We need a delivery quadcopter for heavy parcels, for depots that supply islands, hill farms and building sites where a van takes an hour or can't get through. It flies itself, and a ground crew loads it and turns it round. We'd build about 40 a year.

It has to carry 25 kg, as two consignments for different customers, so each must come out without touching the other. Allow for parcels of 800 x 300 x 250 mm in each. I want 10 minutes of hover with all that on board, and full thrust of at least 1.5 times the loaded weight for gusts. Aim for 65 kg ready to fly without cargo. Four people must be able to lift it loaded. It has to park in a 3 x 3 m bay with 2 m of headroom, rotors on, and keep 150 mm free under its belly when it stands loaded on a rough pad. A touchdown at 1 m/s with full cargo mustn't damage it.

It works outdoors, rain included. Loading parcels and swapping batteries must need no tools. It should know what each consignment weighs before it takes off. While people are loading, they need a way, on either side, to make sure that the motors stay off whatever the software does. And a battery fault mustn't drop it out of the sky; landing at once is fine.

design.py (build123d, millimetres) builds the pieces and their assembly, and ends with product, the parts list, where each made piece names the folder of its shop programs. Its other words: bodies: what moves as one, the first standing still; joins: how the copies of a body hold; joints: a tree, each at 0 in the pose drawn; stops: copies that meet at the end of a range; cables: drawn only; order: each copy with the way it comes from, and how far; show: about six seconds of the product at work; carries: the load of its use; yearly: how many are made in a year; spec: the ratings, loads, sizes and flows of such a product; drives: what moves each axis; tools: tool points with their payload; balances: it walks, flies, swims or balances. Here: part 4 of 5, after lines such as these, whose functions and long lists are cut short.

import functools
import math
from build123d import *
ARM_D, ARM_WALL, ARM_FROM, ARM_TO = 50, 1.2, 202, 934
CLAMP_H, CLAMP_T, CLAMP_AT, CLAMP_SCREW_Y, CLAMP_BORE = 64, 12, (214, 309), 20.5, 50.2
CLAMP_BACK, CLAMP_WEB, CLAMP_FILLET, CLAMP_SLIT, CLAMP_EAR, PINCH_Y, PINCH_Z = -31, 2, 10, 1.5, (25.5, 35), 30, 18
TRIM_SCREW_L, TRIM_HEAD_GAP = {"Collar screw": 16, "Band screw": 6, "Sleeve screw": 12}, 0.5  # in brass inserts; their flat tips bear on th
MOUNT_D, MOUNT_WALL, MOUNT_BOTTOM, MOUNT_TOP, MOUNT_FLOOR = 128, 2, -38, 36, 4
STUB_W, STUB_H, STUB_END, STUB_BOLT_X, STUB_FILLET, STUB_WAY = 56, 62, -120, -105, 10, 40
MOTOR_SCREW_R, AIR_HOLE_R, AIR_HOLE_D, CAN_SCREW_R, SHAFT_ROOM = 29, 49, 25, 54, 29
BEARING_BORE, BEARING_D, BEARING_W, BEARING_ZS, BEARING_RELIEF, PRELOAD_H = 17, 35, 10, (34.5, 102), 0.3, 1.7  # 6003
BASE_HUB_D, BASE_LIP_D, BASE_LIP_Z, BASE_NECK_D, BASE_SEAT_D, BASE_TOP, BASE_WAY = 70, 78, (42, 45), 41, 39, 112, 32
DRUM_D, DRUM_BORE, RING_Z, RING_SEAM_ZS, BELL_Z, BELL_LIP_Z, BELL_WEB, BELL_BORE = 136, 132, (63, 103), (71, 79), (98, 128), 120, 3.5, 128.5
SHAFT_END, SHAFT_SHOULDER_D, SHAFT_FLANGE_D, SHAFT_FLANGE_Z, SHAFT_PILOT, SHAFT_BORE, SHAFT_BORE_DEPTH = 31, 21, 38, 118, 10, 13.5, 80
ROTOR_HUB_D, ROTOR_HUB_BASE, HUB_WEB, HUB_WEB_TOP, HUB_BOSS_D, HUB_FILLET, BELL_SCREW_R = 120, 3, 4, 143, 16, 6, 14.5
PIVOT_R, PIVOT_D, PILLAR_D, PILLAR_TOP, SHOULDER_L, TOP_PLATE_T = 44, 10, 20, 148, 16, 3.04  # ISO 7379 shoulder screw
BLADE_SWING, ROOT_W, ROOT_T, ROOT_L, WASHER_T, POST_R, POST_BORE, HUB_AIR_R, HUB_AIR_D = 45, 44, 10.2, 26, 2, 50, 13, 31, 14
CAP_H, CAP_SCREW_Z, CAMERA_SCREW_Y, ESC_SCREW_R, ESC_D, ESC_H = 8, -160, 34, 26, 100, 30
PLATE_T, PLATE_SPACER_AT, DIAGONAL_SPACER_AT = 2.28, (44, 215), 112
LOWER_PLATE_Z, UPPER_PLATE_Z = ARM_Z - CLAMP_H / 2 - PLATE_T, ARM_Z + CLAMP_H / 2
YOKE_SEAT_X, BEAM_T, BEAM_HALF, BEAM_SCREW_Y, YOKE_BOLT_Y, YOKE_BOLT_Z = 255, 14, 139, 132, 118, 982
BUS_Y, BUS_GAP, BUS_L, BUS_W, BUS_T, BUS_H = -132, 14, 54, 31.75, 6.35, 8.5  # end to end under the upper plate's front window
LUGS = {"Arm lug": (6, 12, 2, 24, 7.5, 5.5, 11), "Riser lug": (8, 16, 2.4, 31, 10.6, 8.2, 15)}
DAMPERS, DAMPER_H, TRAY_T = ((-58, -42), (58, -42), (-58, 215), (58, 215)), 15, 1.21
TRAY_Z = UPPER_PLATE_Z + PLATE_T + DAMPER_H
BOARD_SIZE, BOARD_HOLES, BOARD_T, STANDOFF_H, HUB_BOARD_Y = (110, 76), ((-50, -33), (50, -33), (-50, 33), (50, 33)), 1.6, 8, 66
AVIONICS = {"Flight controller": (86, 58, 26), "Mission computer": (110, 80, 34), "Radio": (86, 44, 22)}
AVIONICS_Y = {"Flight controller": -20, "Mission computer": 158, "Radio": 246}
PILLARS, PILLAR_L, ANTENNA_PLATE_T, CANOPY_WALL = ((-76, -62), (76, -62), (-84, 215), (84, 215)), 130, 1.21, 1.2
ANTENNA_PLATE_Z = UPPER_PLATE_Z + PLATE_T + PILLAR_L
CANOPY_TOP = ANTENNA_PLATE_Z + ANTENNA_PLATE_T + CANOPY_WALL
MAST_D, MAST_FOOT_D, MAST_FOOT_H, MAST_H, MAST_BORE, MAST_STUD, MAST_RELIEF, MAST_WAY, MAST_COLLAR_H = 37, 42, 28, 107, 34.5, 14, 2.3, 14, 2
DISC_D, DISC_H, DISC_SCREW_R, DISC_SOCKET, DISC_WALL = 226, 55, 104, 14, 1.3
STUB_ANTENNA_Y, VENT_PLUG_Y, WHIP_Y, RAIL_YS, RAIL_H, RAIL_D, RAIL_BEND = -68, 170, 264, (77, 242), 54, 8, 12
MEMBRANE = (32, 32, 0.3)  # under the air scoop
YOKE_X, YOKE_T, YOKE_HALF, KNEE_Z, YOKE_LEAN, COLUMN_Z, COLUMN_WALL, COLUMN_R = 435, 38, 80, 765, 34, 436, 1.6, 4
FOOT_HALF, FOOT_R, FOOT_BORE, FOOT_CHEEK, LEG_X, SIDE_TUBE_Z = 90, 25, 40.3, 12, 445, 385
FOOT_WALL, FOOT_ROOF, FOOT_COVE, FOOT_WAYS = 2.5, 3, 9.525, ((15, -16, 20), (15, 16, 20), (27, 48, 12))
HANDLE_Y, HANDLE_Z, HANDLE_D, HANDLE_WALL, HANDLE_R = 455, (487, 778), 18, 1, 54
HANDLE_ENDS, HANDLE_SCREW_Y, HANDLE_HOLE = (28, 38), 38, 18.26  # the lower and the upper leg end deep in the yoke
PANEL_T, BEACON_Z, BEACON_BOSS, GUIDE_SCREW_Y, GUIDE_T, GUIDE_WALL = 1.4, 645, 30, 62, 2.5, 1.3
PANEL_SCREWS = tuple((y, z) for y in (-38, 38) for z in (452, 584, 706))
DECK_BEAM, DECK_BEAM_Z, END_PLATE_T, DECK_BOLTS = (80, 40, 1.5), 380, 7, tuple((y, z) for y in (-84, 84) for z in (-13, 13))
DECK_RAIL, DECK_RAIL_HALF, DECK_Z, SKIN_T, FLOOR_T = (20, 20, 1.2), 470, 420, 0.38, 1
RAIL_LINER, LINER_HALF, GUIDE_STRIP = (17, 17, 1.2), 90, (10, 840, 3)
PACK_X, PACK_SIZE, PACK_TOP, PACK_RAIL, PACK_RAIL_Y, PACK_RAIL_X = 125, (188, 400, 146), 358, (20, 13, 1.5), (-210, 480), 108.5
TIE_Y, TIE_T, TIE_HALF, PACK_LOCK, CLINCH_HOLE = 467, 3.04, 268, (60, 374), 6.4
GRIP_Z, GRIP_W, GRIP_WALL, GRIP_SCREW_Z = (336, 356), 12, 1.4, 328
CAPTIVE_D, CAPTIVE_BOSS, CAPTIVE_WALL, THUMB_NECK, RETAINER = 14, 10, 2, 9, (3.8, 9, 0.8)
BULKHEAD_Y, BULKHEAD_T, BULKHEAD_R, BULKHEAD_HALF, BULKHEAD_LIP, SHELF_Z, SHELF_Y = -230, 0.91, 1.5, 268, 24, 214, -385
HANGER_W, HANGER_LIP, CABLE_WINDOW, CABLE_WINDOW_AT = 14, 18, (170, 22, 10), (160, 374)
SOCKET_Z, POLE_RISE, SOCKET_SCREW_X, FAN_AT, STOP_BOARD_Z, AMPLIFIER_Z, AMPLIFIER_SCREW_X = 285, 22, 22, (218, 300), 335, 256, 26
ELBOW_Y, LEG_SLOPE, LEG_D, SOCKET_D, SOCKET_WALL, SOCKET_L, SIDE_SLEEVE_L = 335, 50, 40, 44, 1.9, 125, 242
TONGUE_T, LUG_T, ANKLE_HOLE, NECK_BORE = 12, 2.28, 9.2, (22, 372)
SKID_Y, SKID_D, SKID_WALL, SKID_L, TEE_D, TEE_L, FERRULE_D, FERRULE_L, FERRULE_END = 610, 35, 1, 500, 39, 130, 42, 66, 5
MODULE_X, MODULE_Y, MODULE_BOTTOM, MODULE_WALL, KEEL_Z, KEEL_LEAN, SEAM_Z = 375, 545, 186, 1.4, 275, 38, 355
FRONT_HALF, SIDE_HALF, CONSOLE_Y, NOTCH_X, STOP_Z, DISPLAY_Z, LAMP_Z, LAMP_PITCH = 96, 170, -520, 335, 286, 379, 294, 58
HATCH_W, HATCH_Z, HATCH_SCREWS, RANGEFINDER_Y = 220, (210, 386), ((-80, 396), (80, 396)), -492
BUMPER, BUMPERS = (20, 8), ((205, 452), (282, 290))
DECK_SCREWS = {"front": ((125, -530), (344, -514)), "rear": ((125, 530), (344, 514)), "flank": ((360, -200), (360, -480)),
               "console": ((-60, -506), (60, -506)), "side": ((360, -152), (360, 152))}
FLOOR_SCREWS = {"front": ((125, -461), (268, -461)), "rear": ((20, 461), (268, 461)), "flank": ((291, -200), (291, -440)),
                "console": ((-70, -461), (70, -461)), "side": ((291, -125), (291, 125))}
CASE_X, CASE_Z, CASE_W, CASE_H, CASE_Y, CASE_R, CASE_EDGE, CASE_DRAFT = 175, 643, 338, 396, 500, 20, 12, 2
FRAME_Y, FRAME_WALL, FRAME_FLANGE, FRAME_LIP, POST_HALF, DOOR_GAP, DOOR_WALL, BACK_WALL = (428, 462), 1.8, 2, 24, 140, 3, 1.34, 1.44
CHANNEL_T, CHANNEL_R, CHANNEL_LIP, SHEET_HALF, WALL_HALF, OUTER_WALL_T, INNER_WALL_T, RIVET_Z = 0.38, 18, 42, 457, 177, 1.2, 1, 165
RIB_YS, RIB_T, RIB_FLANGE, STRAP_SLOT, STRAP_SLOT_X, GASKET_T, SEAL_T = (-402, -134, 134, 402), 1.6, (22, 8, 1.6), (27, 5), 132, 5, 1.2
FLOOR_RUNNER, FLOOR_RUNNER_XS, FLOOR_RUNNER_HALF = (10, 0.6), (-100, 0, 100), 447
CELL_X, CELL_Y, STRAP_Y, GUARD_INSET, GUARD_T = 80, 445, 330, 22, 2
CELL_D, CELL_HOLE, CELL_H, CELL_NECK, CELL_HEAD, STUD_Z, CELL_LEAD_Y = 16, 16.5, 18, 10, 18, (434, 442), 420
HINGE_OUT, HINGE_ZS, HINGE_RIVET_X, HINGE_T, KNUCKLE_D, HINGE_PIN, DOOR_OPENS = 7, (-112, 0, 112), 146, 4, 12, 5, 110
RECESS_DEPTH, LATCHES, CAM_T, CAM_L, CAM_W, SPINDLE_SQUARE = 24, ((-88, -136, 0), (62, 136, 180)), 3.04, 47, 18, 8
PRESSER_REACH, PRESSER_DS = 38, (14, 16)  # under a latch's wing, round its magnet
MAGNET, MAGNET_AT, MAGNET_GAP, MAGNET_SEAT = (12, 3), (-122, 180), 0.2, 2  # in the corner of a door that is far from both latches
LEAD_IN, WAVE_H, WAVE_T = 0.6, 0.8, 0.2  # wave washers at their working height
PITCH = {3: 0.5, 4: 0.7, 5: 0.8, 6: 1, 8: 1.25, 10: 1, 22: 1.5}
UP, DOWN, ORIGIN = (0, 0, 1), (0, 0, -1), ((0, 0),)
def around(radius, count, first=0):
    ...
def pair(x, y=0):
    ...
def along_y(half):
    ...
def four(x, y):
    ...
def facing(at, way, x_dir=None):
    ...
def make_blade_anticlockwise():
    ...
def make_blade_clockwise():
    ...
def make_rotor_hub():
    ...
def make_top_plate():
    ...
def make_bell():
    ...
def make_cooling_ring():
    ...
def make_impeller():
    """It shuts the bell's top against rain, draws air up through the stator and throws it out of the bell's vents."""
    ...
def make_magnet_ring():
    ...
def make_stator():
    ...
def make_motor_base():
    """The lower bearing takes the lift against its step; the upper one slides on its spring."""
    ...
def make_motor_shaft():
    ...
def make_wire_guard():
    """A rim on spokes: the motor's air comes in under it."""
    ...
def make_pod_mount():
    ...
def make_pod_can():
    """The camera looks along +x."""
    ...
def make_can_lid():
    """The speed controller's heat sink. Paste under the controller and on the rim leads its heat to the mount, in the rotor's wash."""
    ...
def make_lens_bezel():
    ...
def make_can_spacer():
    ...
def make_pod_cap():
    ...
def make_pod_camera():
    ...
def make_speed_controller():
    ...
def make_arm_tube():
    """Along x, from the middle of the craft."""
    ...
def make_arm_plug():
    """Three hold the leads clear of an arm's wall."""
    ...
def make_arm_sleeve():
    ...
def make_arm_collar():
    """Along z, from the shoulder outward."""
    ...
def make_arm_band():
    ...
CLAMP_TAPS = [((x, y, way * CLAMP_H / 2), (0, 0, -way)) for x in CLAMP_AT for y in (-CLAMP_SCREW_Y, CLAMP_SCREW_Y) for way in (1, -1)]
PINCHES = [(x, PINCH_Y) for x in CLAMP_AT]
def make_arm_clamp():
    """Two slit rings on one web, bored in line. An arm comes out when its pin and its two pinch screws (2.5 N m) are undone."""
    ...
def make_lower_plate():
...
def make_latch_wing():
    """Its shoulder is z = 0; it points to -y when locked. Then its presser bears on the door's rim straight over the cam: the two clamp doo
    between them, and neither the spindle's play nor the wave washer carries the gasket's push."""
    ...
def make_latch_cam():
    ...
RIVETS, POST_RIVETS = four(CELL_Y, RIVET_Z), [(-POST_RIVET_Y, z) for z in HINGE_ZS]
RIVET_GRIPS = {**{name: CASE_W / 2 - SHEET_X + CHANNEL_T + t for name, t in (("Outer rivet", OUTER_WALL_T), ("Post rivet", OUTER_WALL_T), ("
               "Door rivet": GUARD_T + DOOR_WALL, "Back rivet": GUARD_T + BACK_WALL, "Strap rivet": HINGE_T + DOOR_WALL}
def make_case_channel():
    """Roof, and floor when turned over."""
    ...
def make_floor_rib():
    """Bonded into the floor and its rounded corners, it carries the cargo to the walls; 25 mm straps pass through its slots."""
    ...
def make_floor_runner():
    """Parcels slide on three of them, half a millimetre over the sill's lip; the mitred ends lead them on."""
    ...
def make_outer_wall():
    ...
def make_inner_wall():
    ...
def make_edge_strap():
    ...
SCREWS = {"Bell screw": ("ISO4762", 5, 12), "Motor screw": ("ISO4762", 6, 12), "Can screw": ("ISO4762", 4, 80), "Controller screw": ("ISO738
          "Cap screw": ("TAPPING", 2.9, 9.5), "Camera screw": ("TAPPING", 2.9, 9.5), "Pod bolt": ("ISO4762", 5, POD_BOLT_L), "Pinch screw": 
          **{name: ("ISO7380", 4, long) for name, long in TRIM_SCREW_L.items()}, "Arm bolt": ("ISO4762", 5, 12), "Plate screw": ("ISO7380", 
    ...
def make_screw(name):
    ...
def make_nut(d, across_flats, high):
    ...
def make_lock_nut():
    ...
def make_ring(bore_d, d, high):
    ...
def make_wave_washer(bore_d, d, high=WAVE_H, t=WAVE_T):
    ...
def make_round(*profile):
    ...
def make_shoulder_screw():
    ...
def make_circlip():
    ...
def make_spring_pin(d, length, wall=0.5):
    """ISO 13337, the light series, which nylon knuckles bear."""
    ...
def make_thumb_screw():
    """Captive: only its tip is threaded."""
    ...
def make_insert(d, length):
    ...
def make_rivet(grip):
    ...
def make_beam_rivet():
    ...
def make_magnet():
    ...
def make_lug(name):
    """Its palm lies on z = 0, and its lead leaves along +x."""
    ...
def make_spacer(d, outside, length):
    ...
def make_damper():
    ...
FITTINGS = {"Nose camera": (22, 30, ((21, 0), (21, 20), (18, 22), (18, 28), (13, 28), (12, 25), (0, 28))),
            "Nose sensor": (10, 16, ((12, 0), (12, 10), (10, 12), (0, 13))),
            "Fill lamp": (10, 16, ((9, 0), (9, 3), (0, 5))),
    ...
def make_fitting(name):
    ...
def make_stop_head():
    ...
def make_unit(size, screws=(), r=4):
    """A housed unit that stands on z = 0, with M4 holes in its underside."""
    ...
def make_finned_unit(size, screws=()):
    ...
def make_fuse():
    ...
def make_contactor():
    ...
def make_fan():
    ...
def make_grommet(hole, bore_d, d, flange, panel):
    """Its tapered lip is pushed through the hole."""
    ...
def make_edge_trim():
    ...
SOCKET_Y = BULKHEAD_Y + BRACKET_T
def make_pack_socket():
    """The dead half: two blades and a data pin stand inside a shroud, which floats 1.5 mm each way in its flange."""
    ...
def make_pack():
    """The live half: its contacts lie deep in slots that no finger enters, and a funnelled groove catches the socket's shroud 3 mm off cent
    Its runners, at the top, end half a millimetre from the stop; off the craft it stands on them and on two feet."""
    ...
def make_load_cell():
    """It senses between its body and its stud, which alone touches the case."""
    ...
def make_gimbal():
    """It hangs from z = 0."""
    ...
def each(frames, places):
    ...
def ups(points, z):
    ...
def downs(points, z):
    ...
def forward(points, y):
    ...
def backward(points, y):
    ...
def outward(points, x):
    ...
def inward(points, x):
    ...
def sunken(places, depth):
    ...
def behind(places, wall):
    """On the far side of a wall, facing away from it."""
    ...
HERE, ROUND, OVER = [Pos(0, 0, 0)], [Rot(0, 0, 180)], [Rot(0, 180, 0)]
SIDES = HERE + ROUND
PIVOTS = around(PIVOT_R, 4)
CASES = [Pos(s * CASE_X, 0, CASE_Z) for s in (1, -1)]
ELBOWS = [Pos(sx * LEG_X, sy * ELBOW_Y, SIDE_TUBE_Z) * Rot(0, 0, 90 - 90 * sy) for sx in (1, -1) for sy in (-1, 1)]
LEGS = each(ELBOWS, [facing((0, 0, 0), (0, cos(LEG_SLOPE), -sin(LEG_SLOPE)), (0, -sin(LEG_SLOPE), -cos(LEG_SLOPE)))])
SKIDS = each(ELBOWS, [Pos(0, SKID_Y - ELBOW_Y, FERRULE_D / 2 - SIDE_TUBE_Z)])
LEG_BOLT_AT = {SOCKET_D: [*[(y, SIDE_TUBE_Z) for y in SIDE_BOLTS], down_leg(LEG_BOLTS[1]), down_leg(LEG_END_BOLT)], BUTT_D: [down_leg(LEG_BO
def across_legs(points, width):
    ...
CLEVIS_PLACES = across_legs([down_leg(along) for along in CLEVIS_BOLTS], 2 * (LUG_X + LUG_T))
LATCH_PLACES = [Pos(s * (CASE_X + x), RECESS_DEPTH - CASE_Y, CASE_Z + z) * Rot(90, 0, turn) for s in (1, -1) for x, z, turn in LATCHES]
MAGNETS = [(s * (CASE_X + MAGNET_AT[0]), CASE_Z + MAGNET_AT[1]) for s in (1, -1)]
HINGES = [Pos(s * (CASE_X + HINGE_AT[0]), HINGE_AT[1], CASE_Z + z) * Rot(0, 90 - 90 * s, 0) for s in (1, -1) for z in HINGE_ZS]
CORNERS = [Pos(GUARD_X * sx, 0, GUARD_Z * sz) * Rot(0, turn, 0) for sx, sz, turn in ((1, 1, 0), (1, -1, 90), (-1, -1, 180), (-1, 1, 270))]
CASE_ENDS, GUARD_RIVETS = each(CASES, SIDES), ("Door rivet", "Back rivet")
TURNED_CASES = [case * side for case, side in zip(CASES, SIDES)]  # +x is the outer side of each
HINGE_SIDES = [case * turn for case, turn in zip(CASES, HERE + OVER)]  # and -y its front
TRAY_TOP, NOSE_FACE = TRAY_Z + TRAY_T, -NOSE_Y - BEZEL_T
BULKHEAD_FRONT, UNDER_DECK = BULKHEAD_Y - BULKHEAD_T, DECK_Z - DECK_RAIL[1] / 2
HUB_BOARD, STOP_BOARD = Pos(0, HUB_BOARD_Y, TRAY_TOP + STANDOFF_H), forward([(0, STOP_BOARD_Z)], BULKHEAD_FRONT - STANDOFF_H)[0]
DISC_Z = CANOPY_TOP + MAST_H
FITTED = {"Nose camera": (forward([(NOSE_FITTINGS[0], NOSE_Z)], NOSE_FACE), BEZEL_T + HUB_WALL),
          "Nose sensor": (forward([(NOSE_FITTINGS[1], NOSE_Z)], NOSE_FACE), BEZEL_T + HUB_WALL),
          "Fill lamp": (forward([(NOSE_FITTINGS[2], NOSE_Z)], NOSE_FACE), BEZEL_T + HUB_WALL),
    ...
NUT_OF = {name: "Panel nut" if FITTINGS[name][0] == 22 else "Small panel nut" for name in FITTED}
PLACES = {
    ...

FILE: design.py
    "Damper screw": downs(DAMPERS, UPPER_PLATE_Z) + ups(DAMPERS, TRAY_TOP),
    "Avionics tray": ups(ORIGIN, TRAY_Z),
    **{name: ups([(0, y)], TRAY_TOP) for name, y in AVIONICS_Y.items()},
    "Hub board": [HUB_BOARD],
    "Stop board": [STOP_BOARD],
    "Standoff": each([HUB_BOARD, STOP_BOARD], ups(BOARD_HOLES, -STANDOFF_H)),
    "Board screw": each([HUB_BOARD], downs(BOARD_HOLES, -STANDOFF_H - TRAY_T) + ups(BOARD_HOLES, BOARD_T))
    + each([STOP_BOARD], downs(BOARD_HOLES, -STANDOFF_H - BULKHEAD_T) + ups(BOARD_HOLES, BOARD_T)),
    "Pillar": ups(PILLARS, UPPER_PLATE_Z + PLATE_T),
    "Pillar screw": downs(PILLARS, UPPER_PLATE_Z) + ups(PILLARS, CANOPY_TOP),
    "Antenna plate": ups(ORIGIN, ANTENNA_PLATE_Z),
    "Canopy grille": [Location(plane) for plane in GRILLE_PLANES],
    **dict.fromkeys(("Air scoop", "Vent membrane"), [Location(SCOOP_PLANE)]),
    "Mast": ups(ORIGIN, CANOPY_TOP),
    "Mast nut": downs(ORIGIN, ANTENNA_PLATE_Z),
    "Mast collar": ups(ORIGIN, CANOPY_TOP + MAST_FOOT_H),
    **dict.fromkeys(("Radome base", "Radome"), ups(ORIGIN, DISC_Z)),
    "Satellite antenna": ups(ORIGIN, DISC_Z + DISC_SOCKET + 2),
    "Radome screw": downs(around(DISC_SCREW_R, 3), DISC_Z),
    "Guard rail": ups([(0, RAIL_YS[0])], CANOPY_TOP),
    "Rail screw": downs([(0, y) for y in RAIL_YS], ANTENNA_PLATE_Z),

    "Yoke fork": each(SIDES, [Location(FORK_PLANE)]),
    "Handle": each(SIDES, [facing((HANDLE_X, s * HANDLE_ENDS[0], HANDLE_Z[0]), (0, s, 0), (-s, 0, 0)) for s in (1, -1)]),
    "Handle screw": each(SIDES, inward(HANDLE_SCREWS, YOKE_INNER)),
    "Panel screw": each(SIDES, outward(PANEL_SCREWS, YOKE_X + PANEL_T) + inward(pair(GUIDE_SCREW_Y, BEACON_Z), YOKE_INNER - GUIDE_T)),
    "Deck beam": ups(ORIGIN, DECK_BEAM_Z),
    "End plate": each(SIDES, inward([(0, DECK_BEAM_Z)], YOKE_INNER)),
    "Deck bolt": each(SIDES, inward([(y, DECK_BEAM_Z + z) for y, z in DECK_BOLTS], YOKE_INNER - END_PLATE_T)),
    "Beam rivet": ups(BEAM_RIVETS, DECK_BEAM_Z + GUSSET_OUTSIDE) + downs(BEAM_RIVETS, DECK_BEAM_Z - GUSSET_OUTSIDE),
    "Deck rail": ups([(x, 0) for x in RAIL_XS], UNDER_DECK),
    "Rail liner": ups([(x, 0) for x in RAIL_XS], DECK_Z - DECK_RAIL[1] + DECK_RAIL[2] + RAIL_LINER[1] / 2),
    "Pack rail": [facing((x + s * PACK_RAIL_X, sum(PACK_RAIL_Y) / 2, PACK_RAIL_Z), (0, s, 0), DOWN) for x in (PACK_X, -PACK_X) for s in (1, -1)],
    "Rail mouth": [facing((x + s * PACK_RAIL_X, PACK_RAIL_Y[1], PACK_RAIL_Z), (0, 1, 0), (0, 0, -s)) for x in (PACK_X, -PACK_X) for s in (1, -1)],
    "Rail tie": HERE,
    "Pack nut": forward(PACK_LOCKS, TIE_Y - TIE_T),
    "Guide strip": ups(pair(CASE_X + CELL_X), DECK_Z + SKIN_T),
    "Bumper": ups([p for bumper in BUMPERS for p in four(*bumper)], MODULE_BOTTOM - FLOOR_T),
    "Pack stop": [Pos(0, PACK_RAIL_Y[0] - DECK_RAIL[0] / 2, PACK_RAIL_Z)],
    "Socket bracket": ups(pair(PACK_X, BULKHEAD_Y)[::-1], 0),
    "Deck sheet": ups(ORIGIN, DECK_Z),
    "Load cell": ups(CELLS, CELL_Z),
    "Cell screw": downs(CELLS, DECK_Z - DECK_RAIL[1]),
    "Floor sheet": ups(ORIGIN, MODULE_BOTTOM),
    "Module screw": ups(all_round(DECK_SCREWS), DECK_Z + SKIN_T) + downs(all_round(FLOOR_SCREWS), MODULE_BOTTOM - FLOOR_T),
    "Bulkhead screw": downs(LIP_SCREWS, DECK_Z - DECK_RAIL[1] - BULKHEAD_T) + forward(STOP_SCREWS, BULKHEAD_FRONT),
    "Shelf hanger": ups([(x, 0) for x in RAIL_XS], 0),
    "Hanger screw": downs([(x, HANGER_SCREW_YS[1]) for x in RAIL_XS], DECK_Z - DECK_RAIL[1] - BULKHEAD_T),
    "Shelf screw": downs(HANGER_FEET, SHELF_Z - 2 * BULKHEAD_T),
    "Edge trim": forward(pair(*CABLE_WINDOW_AT), BULKHEAD_FRONT),
    "Deck grommet": [place for x in RAIL_XS for place in inward(pair(CELL_LEAD_Y, UNDER_DECK), x - DECK_RAIL[0] / 2)],
    **{name: each(SIDES, downs([(YOKE_INNER + x, y) for x, y, d in FOOT_WAYS if d == hole], COLUMN_Z - FOOT_ROOF)) for name, hole in (("Riser grommet", 20), ("Trunk grommet", 12))},
    "Pack socket": backward(pair(PACK_X, SOCKET_Z)[::-1], SOCKET_Y),
    "Amplifier": forward([(0, AMPLIFIER_Z)], BULKHEAD_FRONT),
    "Amplifier screw": backward(AMPLIFIER_SCREWS, BULKHEAD_Y),
    "Fan": forward(pair(*FAN_AT)[::-1], BULKHEAD_FRONT),
    **{name: ups(pair(*at)[::-1], SHELF_Z) for name, (at, _) in SHELF_UNITS.items()},
    "Socket screw": forward(SOCKET_SCREWS, BULKHEAD_FRONT),
    "Fan screw": backward(FAN_SCREWS, BULKHEAD_Y),
    "Unit screw": downs(SHELF_SCREWS, SHELF_Z - BULKHEAD_T),
    **dict.fromkeys(("Battery pack", "Pack grip", "Pack hatch"), ups(pair(PACK_X)[::-1], 0)),
    "Grip screw": backward([(x, GRIP_SCREW_Z) for x, _ in PACK_LOCKS], PACK_SIZE[1] / 2 + 4),
    "Pack screw": backward(PACK_LOCKS, TIE_Y + CAPTIVE_BOSS),
    "Hatch insert": backward([(s * PACK_X + x, z) for s in (1, -1) for x, z in HATCH_SCREWS], MODULE_Y),
    "Hatch screw": backward([(s * PACK_X + x, z) for s in (1, -1) for x, z in HATCH_SCREWS], MODULE_Y + CAPTIVE_BOSS),
    "Display": forward([(0, DISPLAY_Z)], CONSOLE_Y),
    "Rangefinder": downs([(0, RANGEFINDER_Y)], MODULE_BOTTOM),
    **{name: places for name, (places, _) in FITTED.items()},
    **{nut: [p for name, fitted in FITTED.items() if NUT_OF[name] == nut for p in behind(*fitted)] for nut in ("Panel nut", "Small panel nut")},
    "Stop head": FITTED["Stop button"][0],

    "Side tube": each(SIDES, [Pos(LEG_X, 0, SIDE_TUBE_Z)]),
    "Tube screw": each(SIDES, outward(TUBE_SCREWS, LEG_X + FOOT_R)),
    "Gear washer": each(SIDES, forward([(LEG_X, SIDE_TUBE_Z)], -FOOT_HALF) + backward([(LEG_X, SIDE_TUBE_Z)], FOOT_HALF)),
    "Side sleeve": each(ELBOWS, [facing((0, 0, 0), (0, -1, 0), DOWN)]),
    **dict.fromkeys(("Leg socket", "Leg", "Leg end"), LEGS),
    "Elbow plate": each(LEGS, [Location(MITRE)]),
    "Leg bolt": [place for d, points in LEG_BOLT_AT.items() for place in across_legs(points, d)],
    "Leg nut": [place for d, points in LEG_BOLT_AT.items() for place in behind(across_legs(points, d), d)],
    "Clevis bolt": CLEVIS_PLACES,
    "Clevis nut": behind(CLEVIS_PLACES, 2 * (LUG_X + LUG_T)),
    "Foot lug": each(SKIDS, outward(ORIGIN, LUG_X) + outward(ORIGIN, -LUG_X - LUG_T)),
    **dict.fromkeys(("Tee sleeve", "Foot tube"), SKIDS),
    "Foot cap": each(SKIDS, forward(ORIGIN, SKID_L / 2) + backward(ORIGIN, -SKID_L / 2)),

    "Door left": CASES[:1],
    "Door right": CASES[1:],
    **dict.fromkeys(("Front sill", "Door gasket"), CASES),
    **dict.fromkeys(("Rear sill", "Case back"), each(CASES, ROUND)),
    "Frame head": CASE_ENDS,
    "Hinge post": HINGE_SIDES,
    "Frame post": [place for case, turn in zip(CASES, OVER + HERE) for place in (case * turn, *each(each([case], ROUND), HERE + OVER))],
    "Case channel": each(CASES, OVER + HERE),
    "Floor rib": each(CASES, [Pos(0, y, 0) for y in RIB_YS]),
    "Floor runner": each(CASES, [Pos(x, 0, FLOOR_RUNNER_Z) for x in FLOOR_RUNNER_XS]),
    "Outer wall": each(HINGE_SIDES, outward(ORIGIN, SHEET_X - CHANNEL_T)),
    "Post rivet": each(HINGE_SIDES, outward(POST_RIVETS, CASE_W / 2)),
    "Inner wall": each(TURNED_CASES, inward(ORIGIN, CHANNEL_T - SHEET_X)),
    "Outer rivet": each(TURNED_CASES, outward(RIVETS, CASE_W / 2)),
    "Inner rivet": each(TURNED_CASES, inward(RIVETS, -CASE_W / 2)),
    "Edge strap": each(TURNED_CASES, ups(along_y(STRAP_Y), 0)),
    "Corner guard": each(each(CASE_ENDS, CORNERS), [Pos(-GUARD_X, 0, -GUARD_Z)]),
    **{name: each(CASE_ENDS[end::2], forward(four(GUARD_X, GUARD_Z), -CASE_Y - GUARD_T)) for end, name in enumerate(GUARD_RIVETS)},
    "Hinge strap": HINGES,
    "Strap rivet": each(HINGES, forward([(HINGE_RIVET_X - HINGE_AT[0], 0)], -CASE_Y - HINGE_T - HINGE_AT[1])),
    "Hinge pin": each(HINGES, [Pos(0, 0, 20)]),
    "Latch wing": sunken(LATCH_PLACES, -WAVE_H),
    **dict.fromkeys(("Latch housing", "Latch spring washer", "Latch seal"), LATCH_PLACES),
    "Latch cam": sunken(LATCH_PLACES, CAM_T - CAM_Z),
    "Latch screw": behind(LATCH_PLACES, CAM_T - CAM_Z),
    "Wing magnet": each(LATCH_PLACES, [Pos(0, -PRESSER_REACH, RECESS_DEPTH + MAGNET_GAP)]),
    "Latch magnet": each(LATCH_PLACES, [Pos(0, -PRESSER_REACH, RECESS_DEPTH - DOOR_WALL - MAGNET[1])]),
    "Magnet post": backward(MAGNETS, DOOR_WALL - CASE_Y),
    "Door magnet": backward(MAGNETS, DOOR_WALL - CASE_Y + MAGNET_POST_L),
    "Frame magnet": forward(MAGNETS, -FRAME_Y[1]),
    "Locking screw": forward([(x, CELL_LOCK_Z) for x in RAIL_XS], -FRAME_Y[1]),
}
PLACES["Trim insert"] = [place for name in TRIM_SCREW_L for place in sunken(PLACES[name], TRIM_HEAD_GAP)]
PLACES["Screw retainer"] = sunken(PLACES["Pack screw"] + PLACES["Hatch screw"], THUMB_NECK)


def copies(name, piece):
    return [place * piece for place in PLACES[name]]


if __name__ == "__main__":
    assembly = Compound(children=[
        *copies("Deck beam", make_deck_beam()),  # Deck beam
        *copies("End plate", make_end_plate()),  # End plate
        *copies("Deck rail", make_deck_rail()),  # Deck rail
        *copies("Pack rail", make_pack_rail()),  # Pack rail
        *copies("Rail liner", make_rail_liner()),  # Rail liner
        *copies("Deck sheet", make_deck_sheet()),  # Deck sheet
        *copies("Guide strip", make_guide_strip()),  # Guide strip
        *copies("Floor sheet", make_floor_sheet()),  # Floor sheet
        *copies("Bulkhead", make_bulkhead()),  # Bulkhead
        *copies("Front shell left", make_front_shell_left()),  # Front shell left
        *copies("Front shell right", make_front_shell_right()),  # Front shell right
        *copies("Rear shell left", make_rear_shell_left()),  # Rear shell left
        *copies("Rear shell right", make_rear_shell_right()),  # Rear shell right
        *copies("Flank left", make_flank_left()),  # Flank left
        *copies("Flank right", make_flank_right()),  # Flank right
        *copies("Pack stop", make_pack_stop()),  # Pack stop
        *copies("Socket bracket", make_socket_bracket()),  # Socket bracket
        *copies("Rail tie", make_rail_tie()),  # Rail tie
        *copies("Rail mouth", make_rail_mouth()),  # Rail mouth
        *copies("Shelf hanger", make_shelf_hanger()),  # Shelf hanger
        *copies("Console", make_console()),  # Console
        *copies("Side panel", make_side_panel()),  # Side panel
        *copies("Pack hatch", make_pack_hatch()),  # Pack hatch

        *copies("Pack grip", make_pack_grip()),  # Pack grip
        *copies("Yoke foot", make_yoke_foot()),  # Yoke foot
        *copies("Yoke column", make_yoke_column()),  # Yoke column
        *copies("Yoke fork", make_yoke_fork()),  # Yoke fork
        *copies("Handle", make_handle()),  # Handle
        *copies("Yoke panel", make_yoke_panel()),  # Yoke panel
        *copies("Case guide", make_case_guide()),  # Case guide
        *copies("Side tube", make_side_tube()),  # Side tube
        *copies("Side sleeve", make_side_sleeve()),  # Side sleeve
        *copies("Leg socket", make_leg_socket()),  # Leg socket
        *copies("Elbow plate", make_elbow_plate()),  # Elbow plate
        *copies("Leg", make_leg()),  # Leg
        *copies("Leg end", make_leg_end()),  # Leg end
        *copies("Foot lug", make_foot_lug()),  # Foot lug
        *copies("Tee sleeve", make_tee_sleeve()),  # Tee sleeve
        *copies("Foot tube", make_foot_tube()),  # Foot tube
        *copies("Foot cap", make_foot_cap()),  # Foot cap
        *copies("Lower plate", make_lower_plate()),  # Lower plate
        *copies("Upper plate", make_upper_plate()),  # Upper plate
        *copies("Side beam", make_side_beam()),  # Side beam
        *copies("Arm clamp", make_arm_clamp()),  # Arm clamp
        *copies("Bus carrier", make_bus_carrier()),  # Bus carrier
        *copies("Bus bar", make_bus_bar()),  # Bus bar
        *copies("Bus hood", make_bus_hood()),  # Bus hood
        *copies("Nose", make_nose()),  # Nose
        *copies("Nose bezel", make_nose_bezel()),  # Nose bezel
        *copies("Tail", make_tail()),  # Tail
        *copies("Shoulder left", make_shoulder_left()),  # Shoulder left
        *copies("Shoulder right", make_shoulder_right()),  # Shoulder right
        *copies("Hub belly", make_hub_belly()),  # Hub belly
        *copies("Hub ledge", make_hub_ledge()),  # Hub ledge
        *copies("Case steady", make_case_steady()),  # Case steady
        *copies("Canopy", make_canopy()),  # Canopy
        *copies("Canopy grille", make_canopy_grille()),  # Canopy grille
        *copies("Air scoop", make_air_scoop()),  # Air scoop
        *copies("Antenna plate", make_antenna_plate()),  # Antenna plate
        *copies("Avionics tray", make_avionics_tray()),  # Avionics tray
        *copies("Hub board", make_hub_board()),  # Hub board
        *copies("Stop board", make_stop_board()),  # Stop board
        *copies("Mast", make_mast()),  # Mast
        *copies("Mast collar", make_mast_collar()),  # Mast collar
        *copies("Radome base", make_radome_base()),  # Radome base
        *copies("Radome", make_radome()),  # Radome
        *copies("Guard rail", make_guard_rail()),  # Guard rail
        *copies("Arm tube", make_arm_tube()),  # Arm tube
        *copies("Arm plug", make_arm_plug()),  # Arm plug
        *copies("Arm collar", make_arm_collar()),  # Arm collar
        *copies("Arm band", make_arm_band()),  # Arm band
        *copies("Arm sleeve", make_arm_sleeve()),  # Arm sleeve
        *copies("Pod mount", make_pod_mount()),  # Pod mount
        *copies("Pod can", make_pod_can()),  # Pod can
        *copies("Can lid", make_can_lid()),  # Can lid
        *copies("Lens bezel", make_lens_bezel()),  # Lens bezel
        *copies("Can spacer", make_can_spacer()),  # Can spacer
        *copies("Pod cap", make_pod_cap()),  # Pod cap
        *copies("Motor base", make_motor_base()),  # Motor base
        *copies("Wire guard", make_wire_guard()),  # Wire guard
        *copies("Motor shaft", make_motor_shaft()),  # Motor shaft
        *copies("Bell", make_bell()),  # Bell
        *copies("Cooling ring", make_cooling_ring()),  # Cooling ring
        *copies("Impeller", make_impeller()),  # Impeller
        *copies("Rotor hub", make_rotor_hub()),  # Rotor hub
        *copies("Top plate", make_top_plate()),  # Top plate
        *copies("Blade clockwise", make_blade_clockwise()),  # Blade clockwise
        *copies("Blade anticlockwise", make_blade_anticlockwise()),  # Blade anticlockwise
        *copies("Floor rib", make_floor_rib()),  # Floor rib
        *copies("Floor runner", make_floor_runner()),  # Floor runner
        *copies("Latch seal", make_latch_seal()),  # Latch seal
        *copies("Front sill", make_front_sill()),  # Front sill
        *copies("Rear sill", make_rear_sill()),  # Rear sill
        *copies("Frame head", make_frame_head()),  # Frame head
        *copies("Frame post", make_frame_post()),  # Frame post
        *copies("Hinge post", make_hinge_post()),  # Hinge post
        *copies("Case back", make_case_back()),  # Case back
        *copies("Case channel", make_case_channel()),  # Case channel
        *copies("Outer wall", make_outer_wall()),  # Outer wall
        *copies("Inner wall", make_inner_wall()),  # Inner wall
        *copies("Edge strap", make_edge_strap()),  # Edge strap
        *copies("Door left", make_door_left()),  # Door left
        *copies("Door right", make_door_right()),  # Door right
        *copies("Latch housing", make_latch_housing()),  # Latch housing
        *copies("Door gasket", make_door_gasket()),  # Door gasket
        *copies("Corner guard", make_corner_guard()),  # Corner guard
        *copies("Hinge strap", make_hinge_strap()),  # Hinge strap
        *copies("Latch wing", make_latch_wing()),  # Latch wing
        *copies("Latch cam", make_latch_cam()),  # Latch cam
        *copies("Magnet post", make_magnet_post()),  # Magnet post
        *copies("Door magnet", make_magnet()),  # Door magnet
        *copies("Frame magnet", make_magnet()),  # Frame magnet
        *copies("Wing magnet", make_magnet()),  # Wing magnet
        *copies("Latch magnet", make_magnet()),  # Latch magnet
        *copies("Stator", make_stator()),  # Stator
        *copies("Magnet ring", make_magnet_ring()),  # Magnet ring
        *copies("Bearing outer ring", make_ring(23, BEARING_D, BEARING_W)),  # Bearing outer ring
        *copies("Bearing inner ring", make_ring(BEARING_BORE, 22.8, BEARING_W)),  # Bearing inner ring
        *copies("Circlip", make_circlip()),  # Circlip
        *copies("Bearing spring", make_wave_washer(29, 34.6, PRELOAD_H, 0.4)),  # Bearing spring
        *copies("Pivot screw", make_shoulder_screw()),  # Pivot screw
        *copies("Thrust washer", make_ring(10.5, 20, WASHER_T)),  # Thrust washer
        *copies("Blade spring washer", make_wave_washer(10.2, 16)),  # Blade spring washer
        *copies("Speed controller", make_speed_controller()),  # Speed controller
        *copies("Pod camera", make_pod_camera()),  # Pod camera
        *copies("Plate spacer", make_spacer(4, 8, CLAMP_H)),  # Plate spacer
        *copies("Pillar", make_spacer(4, 8, PILLAR_L)),  # Pillar
        *copies("Standoff", make_spacer(3, 5.5, STANDOFF_H)),  # Standoff
        *copies("Damper", make_damper()),  # Damper
        *copies("Flight controller", make_finned_unit(AVIONICS["Flight controller"])),  # Flight controller
        *copies("Mission computer", make_finned_unit(AVIONICS["Mission computer"])),  # Mission computer
        *copies("Radio", make_finned_unit(AVIONICS["Radio"])),  # Radio
        *copies("Satellite antenna", make_round((0, 0), (70, 0), (70, 6), (40, 6), (40, 18), (0, 18))),  # Satellite antenna
        *copies("Gimbal camera", make_gimbal()),  # Gimbal camera
        *copies("Load cell", make_load_cell()),  # Load cell
        *copies("Pack socket", make_pack_socket()),  # Pack socket
        *copies("Fan", make_fan()),  # Fan
        *copies("Fuse", make_fuse()),  # Fuse
        *copies("Contactor", make_contactor()),  # Contactor
        *copies("Converter", make_finned_unit((58, 96, 28), along_y(SHELF_UNITS["Converter"][1]))),  # Converter
        *copies("Precharger", make_unit((28, 50, 14), along_y(SHELF_UNITS["Precharger"][1]))),  # Precharger
        *copies("Amplifier", make_unit((66, 40, 16), pair(AMPLIFIER_SCREW_X))),  # Amplifier
        *copies("Deck grommet", make_grommet(8, 4, 12, 1.8, DECK_RAIL[2])),  # Deck grommet
        *copies("Riser grommet", make_grommet(20, 15, 25, 2, FOOT_ROOF)),  # Riser grommet
        *copies("Trunk grommet", make_grommet(12, 8, 16, 2, FOOT_ROOF)),  # Trunk grommet
        *copies("Edge trim", make_edge_trim()),  # Edge trim
        *copies("Vent membrane", make_unit(MEMBRANE, r=8)),  # Vent membrane
        *copies("Arm lug", make_lug("Arm lug")),  # Arm lug
        *copies("Riser lug", make_lug("Riser lug")),  # Riser lug
        *copies("Beam rivet", make_beam_rivet()),  # Beam rivet
        *copies("Gear washer", make_ring(LEG_D, 50, ELBOW_Y - SIDE_SLEEVE_L - FOOT_HALF)),  # Gear washer
        *copies("Battery pack", make_pack()),  # Battery pack
        *copies("Display", make_unit((158, 56, 12), pair(60))),  # Display
        *copies("Rangefinder", make_unit((124, 38, 12), pair(40), 12)),  # Rangefinder
        *copies("Stop head", make_stop_head()),  # Stop head
        *copies("Nose camera", make_fitting("Nose camera")),  # Nose camera
        *copies("Nose sensor", make_fitting("Nose sensor")),  # Nose sensor
        *copies("Fill lamp", make_fitting("Fill lamp")),  # Fill lamp
        *copies("Blue lamp", make_fitting("Blue lamp")),  # Blue lamp
        *copies("White lamp", make_fitting("White lamp")),  # White lamp
        *copies("Start button", make_fitting("Start button")),  # Start button
        *copies("Lamp button", make_fitting("Lamp button")),  # Lamp button
        *copies("Mode switch", make_fitting("Mode switch")),  # Mode switch
        *copies("Service socket", make_fitting("Service socket")),  # Service socket
        *copies("Pilot lamp", make_fitting("Pilot lamp")),  # Pilot lamp
        *copies("Beacon", make_fitting("Beacon")),  # Beacon
        *copies("Marker lamp", make_fitting("Marker lamp")),  # Marker lamp
        *copies("Stop button", make_fitting("Stop button")),  # Stop button
        *copies("Whip antenna", make_fitting("Whip antenna")),  # Whip antenna
        *copies("Stub antenna", make_fitting("Stub antenna")),  # Stub antenna
        *copies("Vent plug", make_fitting("Vent plug")),  # Vent plug
        *copies("Panel nut", make_nut(22, 27, 3)),  # Panel nut
        *copies("Mast nut", make_nut(22, 27, 3)),  # Mast nut
        *copies("Small panel nut", make_nut(10, 14, 3)),  # Small panel nut
        *copies("Leg nut", make_lock_nut()),  # Leg nut
        *copies("Clevis nut", make_lock_nut()),  # Clevis nut
        *copies("Hatch insert", make_insert(5, 7)),  # Hatch insert
        *copies("Trim insert", make_insert(4, 5)),  # Trim insert
        *copies("Pack nut", make_round((2.5, -0.9), (CLINCH_HOLE / 2, -0.9), (CLINCH_HOLE / 2, 0), (4.35, 0), (4.35, 2), (2.5, 2))),  # Pack nut
        *copies("Bumper", make_round((0, 0), (0, -BUMPER[1]), (0.42 * BUMPER[0], -BUMPER[1]), (BUMPER[0] / 2, 0))),  # Bumper
        *copies("Hatch screw", make_thumb_screw()),  # Hatch screw
        *copies("Pack screw", make_thumb_screw()),  # Pack screw
        *copies("Screw retainer", make_ring(*RETAINER)),  # Screw retainer
        *copies("Outer rivet", make_rivet(RIVET_GRIPS["Outer rivet"])),  # Outer rivet
        *copies("Post rivet", make_rivet(RIVET_GRIPS["Post rivet"])),  # Post rivet
        *copies("Inner rivet", make_rivet(RIVET_GRIPS["Inner rivet"])),  # Inner rivet
        *copies("Door rivet", make_rivet(RIVET_GRIPS["Door rivet"])),  # Door rivet
        *copies("Back rivet", make_rivet(RIVET_GRIPS["Back rivet"])),  # Back rivet
        *copies("Strap rivet", make_rivet(RIVET_GRIPS["Strap rivet"])),  # Strap rivet
        *copies("Hinge pin", make_spring_pin(HINGE_PIN, 40)),  # Hinge pin
        *copies("Latch spring washer", make_wave_washer(12.2, 18)),  # Latch spring washer
        *copies("Bell screw", make_screw("Bell screw")),  # Bell screw
        *copies("Motor screw", make_screw("Motor screw")),  # Motor screw
        *copies("Can screw", make_screw("Can screw")),  # Can screw
        *copies("Controller screw", make_screw("Controller screw")),  # Controller screw
        *copies("Cap screw", make_screw("Cap screw")),  # Cap screw
        *copies("Camera screw", make_screw("Camera screw")),  # Camera screw
        *copies("Pod bolt", make_screw("Pod bolt")),  # Pod bolt
        *copies("Sleeve screw", make_screw("Sleeve screw")),  # Sleeve screw
        *copies("Collar screw", make_screw("Collar screw")),  # Collar screw
        *copies("Band screw", make_screw("Band screw")),  # Band screw
        *copies("Arm bolt", make_screw("Arm bolt")),  # Arm bolt
        *copies("Pinch screw", make_screw("Pinch screw")),  # Pinch screw
        *copies("Plate screw", make_screw("Plate screw")),  # Plate screw
        *copies("Spacer screw", make_screw("Spacer screw")),  # Spacer screw
        *copies("Shell screw", make_screw("Shell screw")),  # Shell screw
        *copies("Carrier screw", make_screw("Carrier screw")),  # Carrier screw
        *copies("Bus screw", make_screw("Bus screw")),  # Bus screw
        *copies("Terminal screw", make_screw("Terminal screw")),  # Terminal screw
        *copies("Riser screw", make_screw("Riser screw")),  # Riser screw
        *copies("Hood screw", make_screw("Hood screw")),  # Hood screw
        *copies("Brace screw", make_screw("Brace screw")),  # Brace screw
        *copies("Yoke bolt", make_screw("Yoke bolt")),  # Yoke bolt
        *copies("Damper screw", make_screw("Damper screw")),  # Damper screw
        *copies("Pillar screw", make_screw("Pillar screw")),  # Pillar screw
        *copies("Board screw", make_screw("Board screw")),  # Board screw
        *copies("Rail screw", make_screw("Rail screw")),  # Rail screw
        *copies("Radome screw", make_screw("Radome screw")),  # Radome screw
        *copies("Bezel screw", make_screw("Bezel screw")),  # Bezel screw
        *copies("Sensor screw", make_screw("Sensor screw")),  # Sensor screw
        *copies("Deck bolt", make_screw("Deck bolt")),  # Deck bolt
        *copies("Panel screw", make_screw("Panel screw")),  # Panel screw
        *copies("Tube screw", make_screw("Tube screw")),  # Tube screw
        *copies("Leg bolt", make_screw("Leg bolt")),  # Leg bolt
        *copies("Clevis bolt", make_screw("Clevis bolt")),  # Clevis bolt
        *copies("Cell screw", make_screw("Cell screw")),  # Cell screw
        *copies("Module screw", make_screw("Module screw")),  # Module screw
        *copies("Bulkhead screw", make_screw("Bulkhead screw")),  # Bulkhead screw
        *copies("Unit screw", make_screw("Unit screw")),  # Unit screw
        *copies("Latch screw", make_screw("Latch screw")),  # Latch screw
        *copies("Socket screw", make_screw("Socket screw")),  # Socket screw
        *copies("Hanger screw", make_screw("Hanger screw")),  # Hanger screw
        *copies("Shelf screw", make_screw("Shelf screw")),  # Shelf screw
        *copies("Fan screw", make_screw("Fan screw")),  # Fan screw
        *copies("Locking screw", make_screw("Locking screw")),  # Locking screw
        *copies("Handle screw", make_screw("Handle screw")),  # Handle screw
        *copies("Grip screw", make_screw("Grip screw")),  # Grip screw
        *copies("Amplifier screw", make_screw("Amplifier screw")),  # Amplifier screw
    ])


# ---------------------------------------------------------------- pieces

GREY, LIGHT, DARK, BLACK = "#696c6e paint", "#7f8489 paint", "#434548 paint", "#1e1f21 anodised"
DARK_PLASTIC, BLACK_PLASTIC = "#48494a plastic", "black plastic"
MADE = (  # material, finish, pieces
    ("aluminium 6061-T6", DARK, ("Deck beam", "End plate", "Deck rail", "Pack rail", "Pack stop", "Rail tie", "Leg", "Foot lug", "Tee sleeve", "Foot tube", "Arm tube", "Pod mount", "Bell")),
    ("aluminium 6061-T6", "aluminium", ("Rail liner", "Can spacer", "Floor runner")),
    ("aluminium 5052-H32", BLACK, ("Deck sheet", "Bulkhead", "Shelf hanger", "Avionics tray")),
    ("ABS V0", DARK_PLASTIC, ("Floor sheet", "Guide strip")),
    ("PA12", GREY, ("Front shell left", "Front shell right", "Rear shell left", "Rear shell right", "Flank left", "Flank right", "Console", "Side panel", "Pack hatch", "Yoke panel", "Nose", "Tail", "Front sill", "Rear sill", "Frame head", "Frame post", "Hinge post", "Corner guard", "Hinge strap", "Latch wing")),
    ("aluminium 6061-T6", GREY, ("Yoke foot", "Yoke column", "Yoke fork", "Handle", "Side sleeve", "Leg socket", "Elbow plate", "Leg end")),
    ("PA12", BLACK_PLASTIC, ("Case guide", "Bus carrier", "Bus hood", "Case steady", "Canopy grille", "Air scoop", "Floor rib", "Latch housing", "Magnet post", "Impeller", "Rail mouth", "Pack grip")),
    ("aluminium 6061-T6", BLACK, ("Side beam", "Arm clamp", "Mast", "Motor base", "Can lid")),
    ("rubber EPDM", "#55575a rubber", ("Foot cap",)),
    ("aluminium 7075-T6", BLACK, ("Lower plate", "Upper plate", "Rotor hub", "Top plate", "Side tube")),
    ("copper", "copper", ("Bus bar",)),
    ("PA12", LIGHT, ("Nose bezel",)),
    ("PA12", DARK, ("Shoulder left", "Shoulder right", "Hub belly", "Hub ledge", "Radome base", "Radome", "Arm collar", "Arm band", "Arm sleeve", "Lens bezel", "Pod cap", "Wire guard", "Edge strap")),
    ("ASA", GREY, ("Canopy", "Case back")),
    ("aluminium 7075-T6", "aluminium", ("Antenna plate",)),
    ("FR4", "green", ("Hub board", "Stop board")),
    ("aluminium 6061-T6", "#d4a020 anodised", ("Mast collar",)),
    ("aluminium 6061-T4", BLACK, ("Guard rail",)),
    ("foam", "black foam", ("Arm plug", "Latch seal", "Door gasket")),
    ("ASA", DARK, ("Pod can",)),
    ("alloy steel 42CrMo4", "blackened steel", ("Motor shaft",)),
    ("PA12", "#2f6b45 plastic", ("Cooling ring",)),
    ("aluminium 5052-H32", GREY, ("Case channel",)),
    ("ASA", "#666867 plastic", ("Outer wall", "Inner wall")),
    ("ASA", LIGHT, ("Door left", "Door right")),
    ("aluminium 5052-H32", "aluminium", ("Latch cam",)),
    ("aluminium 5052-H32", DARK, ("Socket bracket",)),
)


def thread(d, start, end, at=ORIGIN, male=False):
    return [{"male": male, "d": d, "pitch": PITCH[d], "from": [x, y, start], "to": [x, y, end]} for x, y in at]


def cross_thread(d, at, way, depth):
    return [{"male": False, "d": d, "pitch": PITCH[d], "from": list(at), "to": list(Vector(at) + Vector(way).normalized() * depth)}]


THREADS = {
    "Rotor hub": thread(8, PILLAR_TOP, BELL_Z[1], PIVOTS),
    "Motor shaft": thread(5, BELL_Z[1] - BELL_WEB, SHAFT_FLANGE_Z, around(BELL_SCREW_R, 4, 45)),
    "Motor base": thread(6, MOUNT_TOP, BASE_LIP_Z[1], around(MOTOR_SCREW_R, 4, 45)),
    "Pod mount": thread(4, MOUNT_TOP - MOUNT_FLOOR, MOUNT_TOP, around(CAN_SCREW_R, 4, 45)) + thread(5, -STUB_H / 2, -ARM_D / 2, [(STUB_BOLT_X, 0)]),
    "Arm clamp": [t for at, way in CLAMP_TAPS for t in cross_thread(6, at, way, 11.5)] + thread(5, CLAMP_H / 2, ARM_D / 2, [(CLAMP_AT[0], 0)])
    + thread(5, -CLAMP_SLIT / 2, -PINCH_Z, PINCHES),
    "Side beam": [t for x, y in four(BEAM_SCREW_Y, CLAMP_H / 2) for t in cross_thread(6, (x, y, BEAM_T / 2), (0, -y, 0), 12)],
    "Bus bar": [t for lug, points in BUS_TERMINALS.items() for t in thread(LUGS[lug][0], BUS_T, 0, points)],
    "Mast": thread(22, -MAST_STUD, -MAST_RELIEF, male=True),
    "Guard rail": thread(4, 0, 10, [(0, 0), (0, RAIL_YS[1] - RAIL_YS[0])]),
    "Yoke fork": [t for at, way in FORK_BOLT_HOLES for t in cross_thread(8, at, way, 18)],
    "Yoke foot": [t for y, z in DECK_BOLTS for t in cross_thread(6, (YOKE_INNER, y, DECK_BEAM_Z + z), (1, 0, 0), 15)]
    + [t for y, z in TUBE_SCREWS for t in cross_thread(5, (LEG_X - LEG_D / 2, y, z), (-1, 0, 0), 12)],
    "Pivot screw": thread(8, -2.8, -13, male=True),
    "Speed controller": thread(4, 0, 8, around(ESC_SCREW_R, 4)),
    "Plate spacer": thread(4, 0, 12) + thread(4, CLAMP_H, CLAMP_H - 12),
    "Pillar": thread(4, 0, 12) + thread(4, PILLAR_L, PILLAR_L - 12),
    "Standoff": thread(3, 0, STANDOFF_H / 2) + thread(3, STANDOFF_H, STANDOFF_H / 2),
    "Damper": thread(4, 0, 4.5) + thread(4, DAMPER_H, DAMPER_H - 4.5),
    "Gimbal camera": thread(4, 0, -8, pair(22)),
    "Load cell": thread(5, 0, 8) + cross_thread(4, (0, -CELL_HEAD / 2, CELL_LOCK_Z - CELL_Z), (0, 1, 0), 10),
    "Pack socket": thread(4, 0, 8, pair(SOCKET_SCREW_X)),
    "Amplifier": thread(4, 0, 8, pair(AMPLIFIER_SCREW_X)),
    **{name: thread(4, 0, 8, along_y(half)) for name, (_, half) in SHELF_UNITS.items()},
    "Display": thread(4, 0, 8, pair(60)),
    "Rangefinder": thread(4, 0, 8, pair(40)),
    **{name: thread(d, 0, -12, male=True) for name, (d, _, _) in FITTINGS.items()},
    **dict.fromkeys(("Panel nut", "Mast nut"), thread(22, 0, 3)),
    "Small panel nut": thread(10, 0, 3),
    "Battery pack": [t for x, z in pair(PACK_LOCK[0], GRIP_SCREW_Z) for t in cross_thread(5, (x, PACK_SIZE[1] / 2, z), (0, -1, 0), 10)],
    **dict.fromkeys(("Hatch screw", "Pack screw"), thread(5, -THUMB_NECK, -16, male=True)),
}

# The cases' rivets are sealed blind rivets, drawn solid
STANDARD = {**{name: f"{standard} {'M' * (standard != 'TAPPING')}{d}x{length}" for name, (standard, d, length) in SCREWS.items()},
            "Bearing outer ring": "BEARING 6003", "Bearing inner ring": "BEARING 6003", "Thrust washer": "NYLON M10",
            "Leg nut": "ISO7040 M5", "Clevis nut": "ISO7040 M5",
            "Pack nut": "CLINCH M5", "Bumper": f"FOOT {BUMPER[0]}x{BUMPER[1]}", "Hatch insert": "INSERT M5x7", "Trim insert": "INSERT M4x5",
            **dict.fromkeys(("Door magnet", "Frame magnet", "Wing magnet", "Latch magnet"), f"MAGNET {MAGNET[0]}x{MAGNET[1]}"),
            **{name: f"RIVET 4x{grip:.1f}" for name, grip in RIVET_GRIPS.items()}}

MOTOR = "frameless outrunner motor 126 x 30, 36 slots, 42 poles, 48 rpm/V, 80 V, 19 N m, 33 N m peak"
BLADE = "carbon folding propeller blade 47 inch, 10 mm eye, 10 mm root, from a balanced set, "
EMERGENCY_STOP = "emergency stop button 22 mm, 60 mm head, twist release, 2 NC"
ALLOY, PLASTIC = "aluminium", "PC"
UNITS = {  # as sold, material, finish, grams
    "Stator": (MOTOR, "steel", "copper", 1050),
    "Magnet ring": (MOTOR, "steel", DARK, 445),
    "Blade clockwise": (BLADE + "clockwise", "carbon fibre", DARK_PLASTIC, 120),
    "Blade anticlockwise": (BLADE + "anticlockwise", "carbon fibre", DARK_PLASTIC, 120),
    "Bearing spring": ("wave spring washer for bearing 6202, 34.6 x 29 x 0.4, 60 N", "spring steel", "bright steel", 0.878),
    "Speed controller": ("sensorless speed controller 18S, 80 V, 120 A, 200 A peak, isolated PWM and CAN, potted on an aluminium base", ALLOY, BLACK, 320),
    "Pod camera": ("fisheye obstacle camera 12 V 2 W, video and supply on one coaxial lead", PLASTIC, BLACK_PLASTIC, 60),
    "Circlip": ("shaft circlip DIN 471 17 x 1, groove 16.2 x 1.1", "spring steel", "blackened spring steel", 0.8),
    "Blade spring washer": ("wave spring washer 10 x 16 x 0.2, for 10 mm shaft, 30 N", "spring steel", "bright steel", 0.19),
    "Latch spring washer": ("wave spring washer 12 x 18 x 0.2, for 12 mm shaft, 25 N", "spring steel", "bright steel", 0.22),
    "Hinge pin": ("slotted spring pin ISO 13337 5 x 40, light duty, 10.4 kN", "spring steel", "oiled spring steel", 2.1),
    "Pivot screw": ("shoulder screw 10 x 16, M8, ISO 7379, 12.9", "alloy steel 12.9", "blackened steel", 24.1),
    "Plate spacer": ("hexagon standoff M4 x 64, female-female, 8 across flats, aluminium", ALLOY, ALLOY, 8),
    "Pillar": ("hexagon standoff M4 x 130, female-female, 8 across flats, aluminium", ALLOY, ALLOY, 16),
    "Standoff": ("aluminium board spacer M3 x 8, tapped through", ALLOY, ALLOY, 0.5),
    "Damper": ("rubber buffer mount 15 x 15 M4, two tapped holes", "rubber", "black rubber", 7),
    "Flight controller": ("flight controller 5 V 3 W, two independent supply inputs, two inertial units, barometer, PWM outputs, four sense inputs, two CAN ports", ALLOY, BLACK, 95),
    "Mission computer": ("mission computer 12 V 15 W with six powered coaxial camera inputs, Ethernet and CAN", ALLOY, BLACK, 220),
    "Radio": ("data, video and mobile radio 12 V 6 W, Ethernet and CAN", ALLOY, BLACK, 80),
    "Satellite antenna": ("RTK satellite antenna with receiver and compass, 5 V 1 W, CAN", PLASTIC, "white plastic", 110),
    "Gimbal camera": ("landing camera on a tilting bracket, 12 V 4 W, CAN and coaxial video", PLASTIC, BLACK_PLASTIC, 190),
    "Load cell": ("in-line load cell 500 N, 16 mm, M5 base, with T-stud", ALLOY, ALLOY, 20),
    "Amplifier": ("load cell amplifier, eight bridges, 12 V 1 W, CAN", PLASTIC, BLACK_PLASTIC, 40),
    "Pack socket": ("floating blind-mate battery connector, two shrouded 16 x 4 blades and a six-way data pin with pilot loop, 100 V 350 A", PLASTIC, BLACK_PLASTIC, 90),
    "Fan": ("fan 60 x 25, 12 V 2 W, with finger guard", PLASTIC, BLACK_PLASTIC, 60),
    "Fuse": ("bolt-down fuse 355 A 80 V in its holder, with a 5 A tap", PLASTIC, BLACK_PLASTIC, 85),
    "Contactor": ("sealed contactor 100 V 250 A, 375 A for 10 min, coil 12 V 2 W", PLASTIC, BLACK_PLASTIC, 330),
    "Converter": ("isolated DC converter 36 to 80 V in, 12 V 10 A out, potted, off while its remote input is shorted", ALLOY, ALLOY, 190),
    "Battery pack": ("lithium battery pack 18S 68.4 V 30 Ah, 78.3 V full, 330 A, 450 A for 30 s, recessed touch-proof contacts, off until its pilot loop is closed, "
                     "with protection that only warns in flight, thermistors, current sensor and isolated CAN", PLASTIC, BLACK_PLASTIC, 13300),
    "Display": ("status display 12 V 2 W, sealed", PLASTIC, "#15171a plastic", 95),
    "Rangefinder": ("radar altimeter 12 V 2 W", PLASTIC, BLACK_PLASTIC, 70),
    "Nose camera": ("forward camera 12 V 2 W, M22, video and supply on one coaxial lead", ALLOY, "#23263a anodised", 60),
    "Nose sensor": ("laser rangefinder 12 V 1 W, M10", ALLOY, BLACK, 15),
    "Fill lamp": ("LED fill lamp 12 V 1 W, M10", PLASTIC, "#d8d49a plastic", 8),
    "Blue lamp": ("LED signal lamp 22 mm, blue, 12 V 0.5 W", PLASTIC, "#4f9bff plastic", 25),
    "White lamp": ("LED landing lamp 22 mm, white, 12 V 1 W", PLASTIC, "white plastic", 30),
    "Start button": ("push button 22 mm, red, 2 NO, 12 V", PLASTIC, "#a3242a plastic", 22),
    "Lamp button": ("latching push button 22 mm, light red, 1 NO, 12 V", PLASTIC, "#d9606a plastic", 22),
    "Mode switch": ("selector switch 22 mm, off and on, 2 NC, 12 V", PLASTIC, BLACK_PLASTIC, 22),
    "Service socket": ("circular service socket 22 mm, four pins, 12 V", PLASTIC, BLACK_PLASTIC, 22),
    "Pilot lamp": ("LED pilot lamp 10 mm, 12 V 0.2 W", PLASTIC, BLACK_PLASTIC, 6),
    "Beacon": ("LED status beacon 68 mm, multicolour, 12 V 1 W", PLASTIC, "#b8683e plastic", 35),
    "Marker lamp": ("LED marker lamp 64 mm, 12 V 1 W", PLASTIC, "#8c9088 plastic", 30),
    "Stop button": (EMERGENCY_STOP, "PA6", BLACK_PLASTIC, 42),
    "Stop head": (EMERGENCY_STOP, "PA6", "#8f1620 plastic", 20),
    "Whip antenna": ("whip antenna 520 mm, glass fibre, M10 stud", PLASTIC, BLACK_PLASTIC, 70),
    "Stub antenna": ("stub antenna 26 mm, M10 stud", PLASTIC, BLACK_PLASTIC, 8),
    "Vent plug": ("pressure vent plug M10", PLASTIC, BLACK_PLASTIC, 5),
    "Panel nut": ("thin panel nut M22x1.5, hexagon 27, 3 thick, brass", "brass", "nickel", 7),
    "Mast nut": ("thin panel nut M22x1.5, hexagon 27, 3 thick, brass", "brass", "nickel", 7),
    "Small panel nut": ("thin panel nut M10x1, hexagon 14, 3 thick, brass", "brass", "nickel", 2.5),
    **dict.fromkeys(("Hatch screw", "Pack screw"), ("captive knurled thumb screw M5 x 16, 7 of thread with a nylon locking patch, head 18 x 9", "stainless steel 303", "stainless steel", 14.2)),
    "Screw retainer": ("nylon retaining washer for M5 captive screws, 3.8 x 9 x 0.8, grips the shank", "PA6", "white plastic", 0.05),
    "Precharger": ("contactor pre-charge module 12 to 100 V, leads fused 5 A: charges the bus through a diode, and closes its contactor only within 1 V", PLASTIC, BLACK_PLASTIC, 28),
    "Deck grommet": ("rubber membrane grommet for an 8 mm hole, 1.2 mm panel", "rubber", "black rubber", 0.5),
    "Riser grommet": ("rubber grommet for a 20 mm hole, 20 x 15, 3 mm panel", "rubber", "black rubber", 2.17),
    "Trunk grommet": ("rubber grommet for a 12 mm hole, 12 x 8, 3 mm panel", "rubber", "black rubber", 1.03),
    "Vent membrane": ("self-adhesive vent membrane 32 x 32 x 0.3, water-repellent polyester, passes air and stops rain", "PET", "white plastic", 0.3),
    "Arm lug": ("bare ring terminal 16 mm2, M6", "copper, tinned", "tin", 4.9),
    "Riser lug": ("bare ring terminal 35 mm2, M8", "copper, tinned", "tin", 11.1),
    "Beam rivet": ("blind rivet 4.8 x 10, dome, aluminium, grip 1.6 to 6.8, structural, with a locked mandrel, 2.6 kN in shear", ALLOY, ALLOY, 0.9),
    "Gear washer": ("rubber washer 40 x 50 x 3", "rubber", "black rubber", 2.4),
    "Edge trim": ("rubber edge trim for 1 mm sheet, 365 long", "rubber", "black rubber", 3.5),
}

PIECES = {**{name: {"folder": name.lower().replace(" ", "_"), "material": material, "finish": finish} for material, finish, names in MADE for name in names},
          **{name: {"bought": sold_as} for name, sold_as in STANDARD.items()},
          **{name: dict(zip(("bought", "material", "finish", "grams"), row)) for name, row in UNITS.items()}}
for name, threads in THREADS.items():
    PIECES[name]["threads"] = threads
for name in ("Bearing spring", "Blade spring washer", "Latch spring washer", "Deck grommet", "Riser grommet", "Trunk grommet", "Edge trim", "Screw retainer"):
    PIECES[name]["flexible"] = True
PIECES["Beam rivet"]["set"] = True


# ---------------------------------------------------------------- joins and joints

def every(*names, part=0, of=1):
    """The copies of pieces, or one of several equal shares of them."""
    return [f"{name}-{k + 1}" for name in names for k in range(len(PLACES[name])) if k * of // len(PLACES[name]) == part]


def place_of(copy):
    name, number = copy.rsplit("-", 1)
    return PLACES[name][int(number) - 1]


def at(place, *point):
    return list((place * Pos(*point)).position)


def way_of(place, *way):
    return [round(a - b, 6) for a, b in zip(at(place, *way), place.position)]


def joined(how, firsts, seconds):
    """Joins two lists in step; the copies of the shorter are each used several times."""
    count = max(len(firsts), len(seconds))
    return [[firsts[k * len(firsts) // count], seconds[k * len(seconds) // count], how] for k in range(count)]


JOINS = [join for how, first, second in (
    # TIG welds
    ("weld", "Socket bracket", "Pack stop"), ("weld", "Deck rail", "Deck beam"), ("weld", "Pack rail", "Deck beam"), ("weld", "Yoke column", "Yoke foot"),
    ("weld", "Yoke fork", "Yoke column"), ("weld", "Rail tie", "Deck rail"), ("weld", "Rail tie", "Pack rail"), ("weld", "Elbow plate", "Side sleeve"),
    ("weld", "Leg socket", "Elbow plate"), ("weld", "Foot lug", "Tee sleeve"), ("weld", "Pack rail", "Pack stop"),
    # Epoxy or retaining compound
    ("glue", "Stator", "Motor base"), ("glue", "Magnet ring", "Bell"), ("glue", "Cooling ring", "Bell"), ("glue", "Arm tube", "Pod mount"),
    ("glue", "Impeller", "Bell"), ("glue", "Can lid", "Pod can"), ("glue", "Lens bezel", "Pod can"), ("glue", "Handle", "Yoke column"), ("glue", "Handle", "Yoke fork"),
    ("glue", "Rail mouth", "Pack rail"), ("glue", "End plate", "Deck beam"), ("glue", "Door magnet", "Magnet post"), ("glue", "Wing magnet", "Latch wing"),
    ("glue", "Rail liner", "Deck rail"), ("glue", "Foot tube", "Tee sleeve"), ("glue", "Mast collar", "Mast"), ("glue", "Radome base", "Mast"),
    # Thread-locking compound. Every other machine screw without a lock nut, thumb screws apart, has it too
    ("glue", "Pivot screw", "Rotor hub"),
    # Foam tape or elastic adhesive
    ("glue", "Canopy grille", "Canopy"), ("glue", "Air scoop", "Canopy"), ("glue", "Vent membrane", "Canopy"), ("glue", "Satellite antenna", "Radome base"),
    *[("glue", name, "Avionics tray") for name in AVIONICS_Y],
    ("glue", "Guide strip", "Deck sheet"), ("glue", "Bumper", "Floor sheet"), ("glue", "Hub ledge", "Side beam"),
    ("glue", "Outer wall", "Case channel"), ("glue", "Inner wall", "Case channel"),
    ("glue", "Door gasket", "Front sill"), ("glue", "Case back", "Rear sill"), ("glue", "Hinge post", "Outer wall"), ("press", "Hinge pin", "Hinge post"),
    ("press", "Foot cap", "Foot tube"), ("press", "Arm plug", "Arm tube"), ("press", "Pack nut", "Rail tie"), ("clamp", "Arm tube", "Arm clamp"),
    ("snap", "Deck grommet", "Deck rail"), ("snap", "Riser grommet", "Yoke foot"), ("snap", "Trunk grommet", "Yoke foot"),
    ("snap", "Circlip", "Motor shaft")) for join in joined(how, every(first), every(second))]
DOORS, CHANNELS, FRAME_HEADS, POSTS = every("Door left", "Door right"), every("Case channel"), every("Frame head"), every("Frame post")
OUTER_RINGS, INNER_RINGS = every("Bearing outer ring"), every("Bearing inner ring")  # lower and upper by turns
TRIM_INSERTS = [every("Trim insert")[a:b] for a, b in ((0, 16), (16, 20), (20, 24))]  # of collars, bands and sleeves
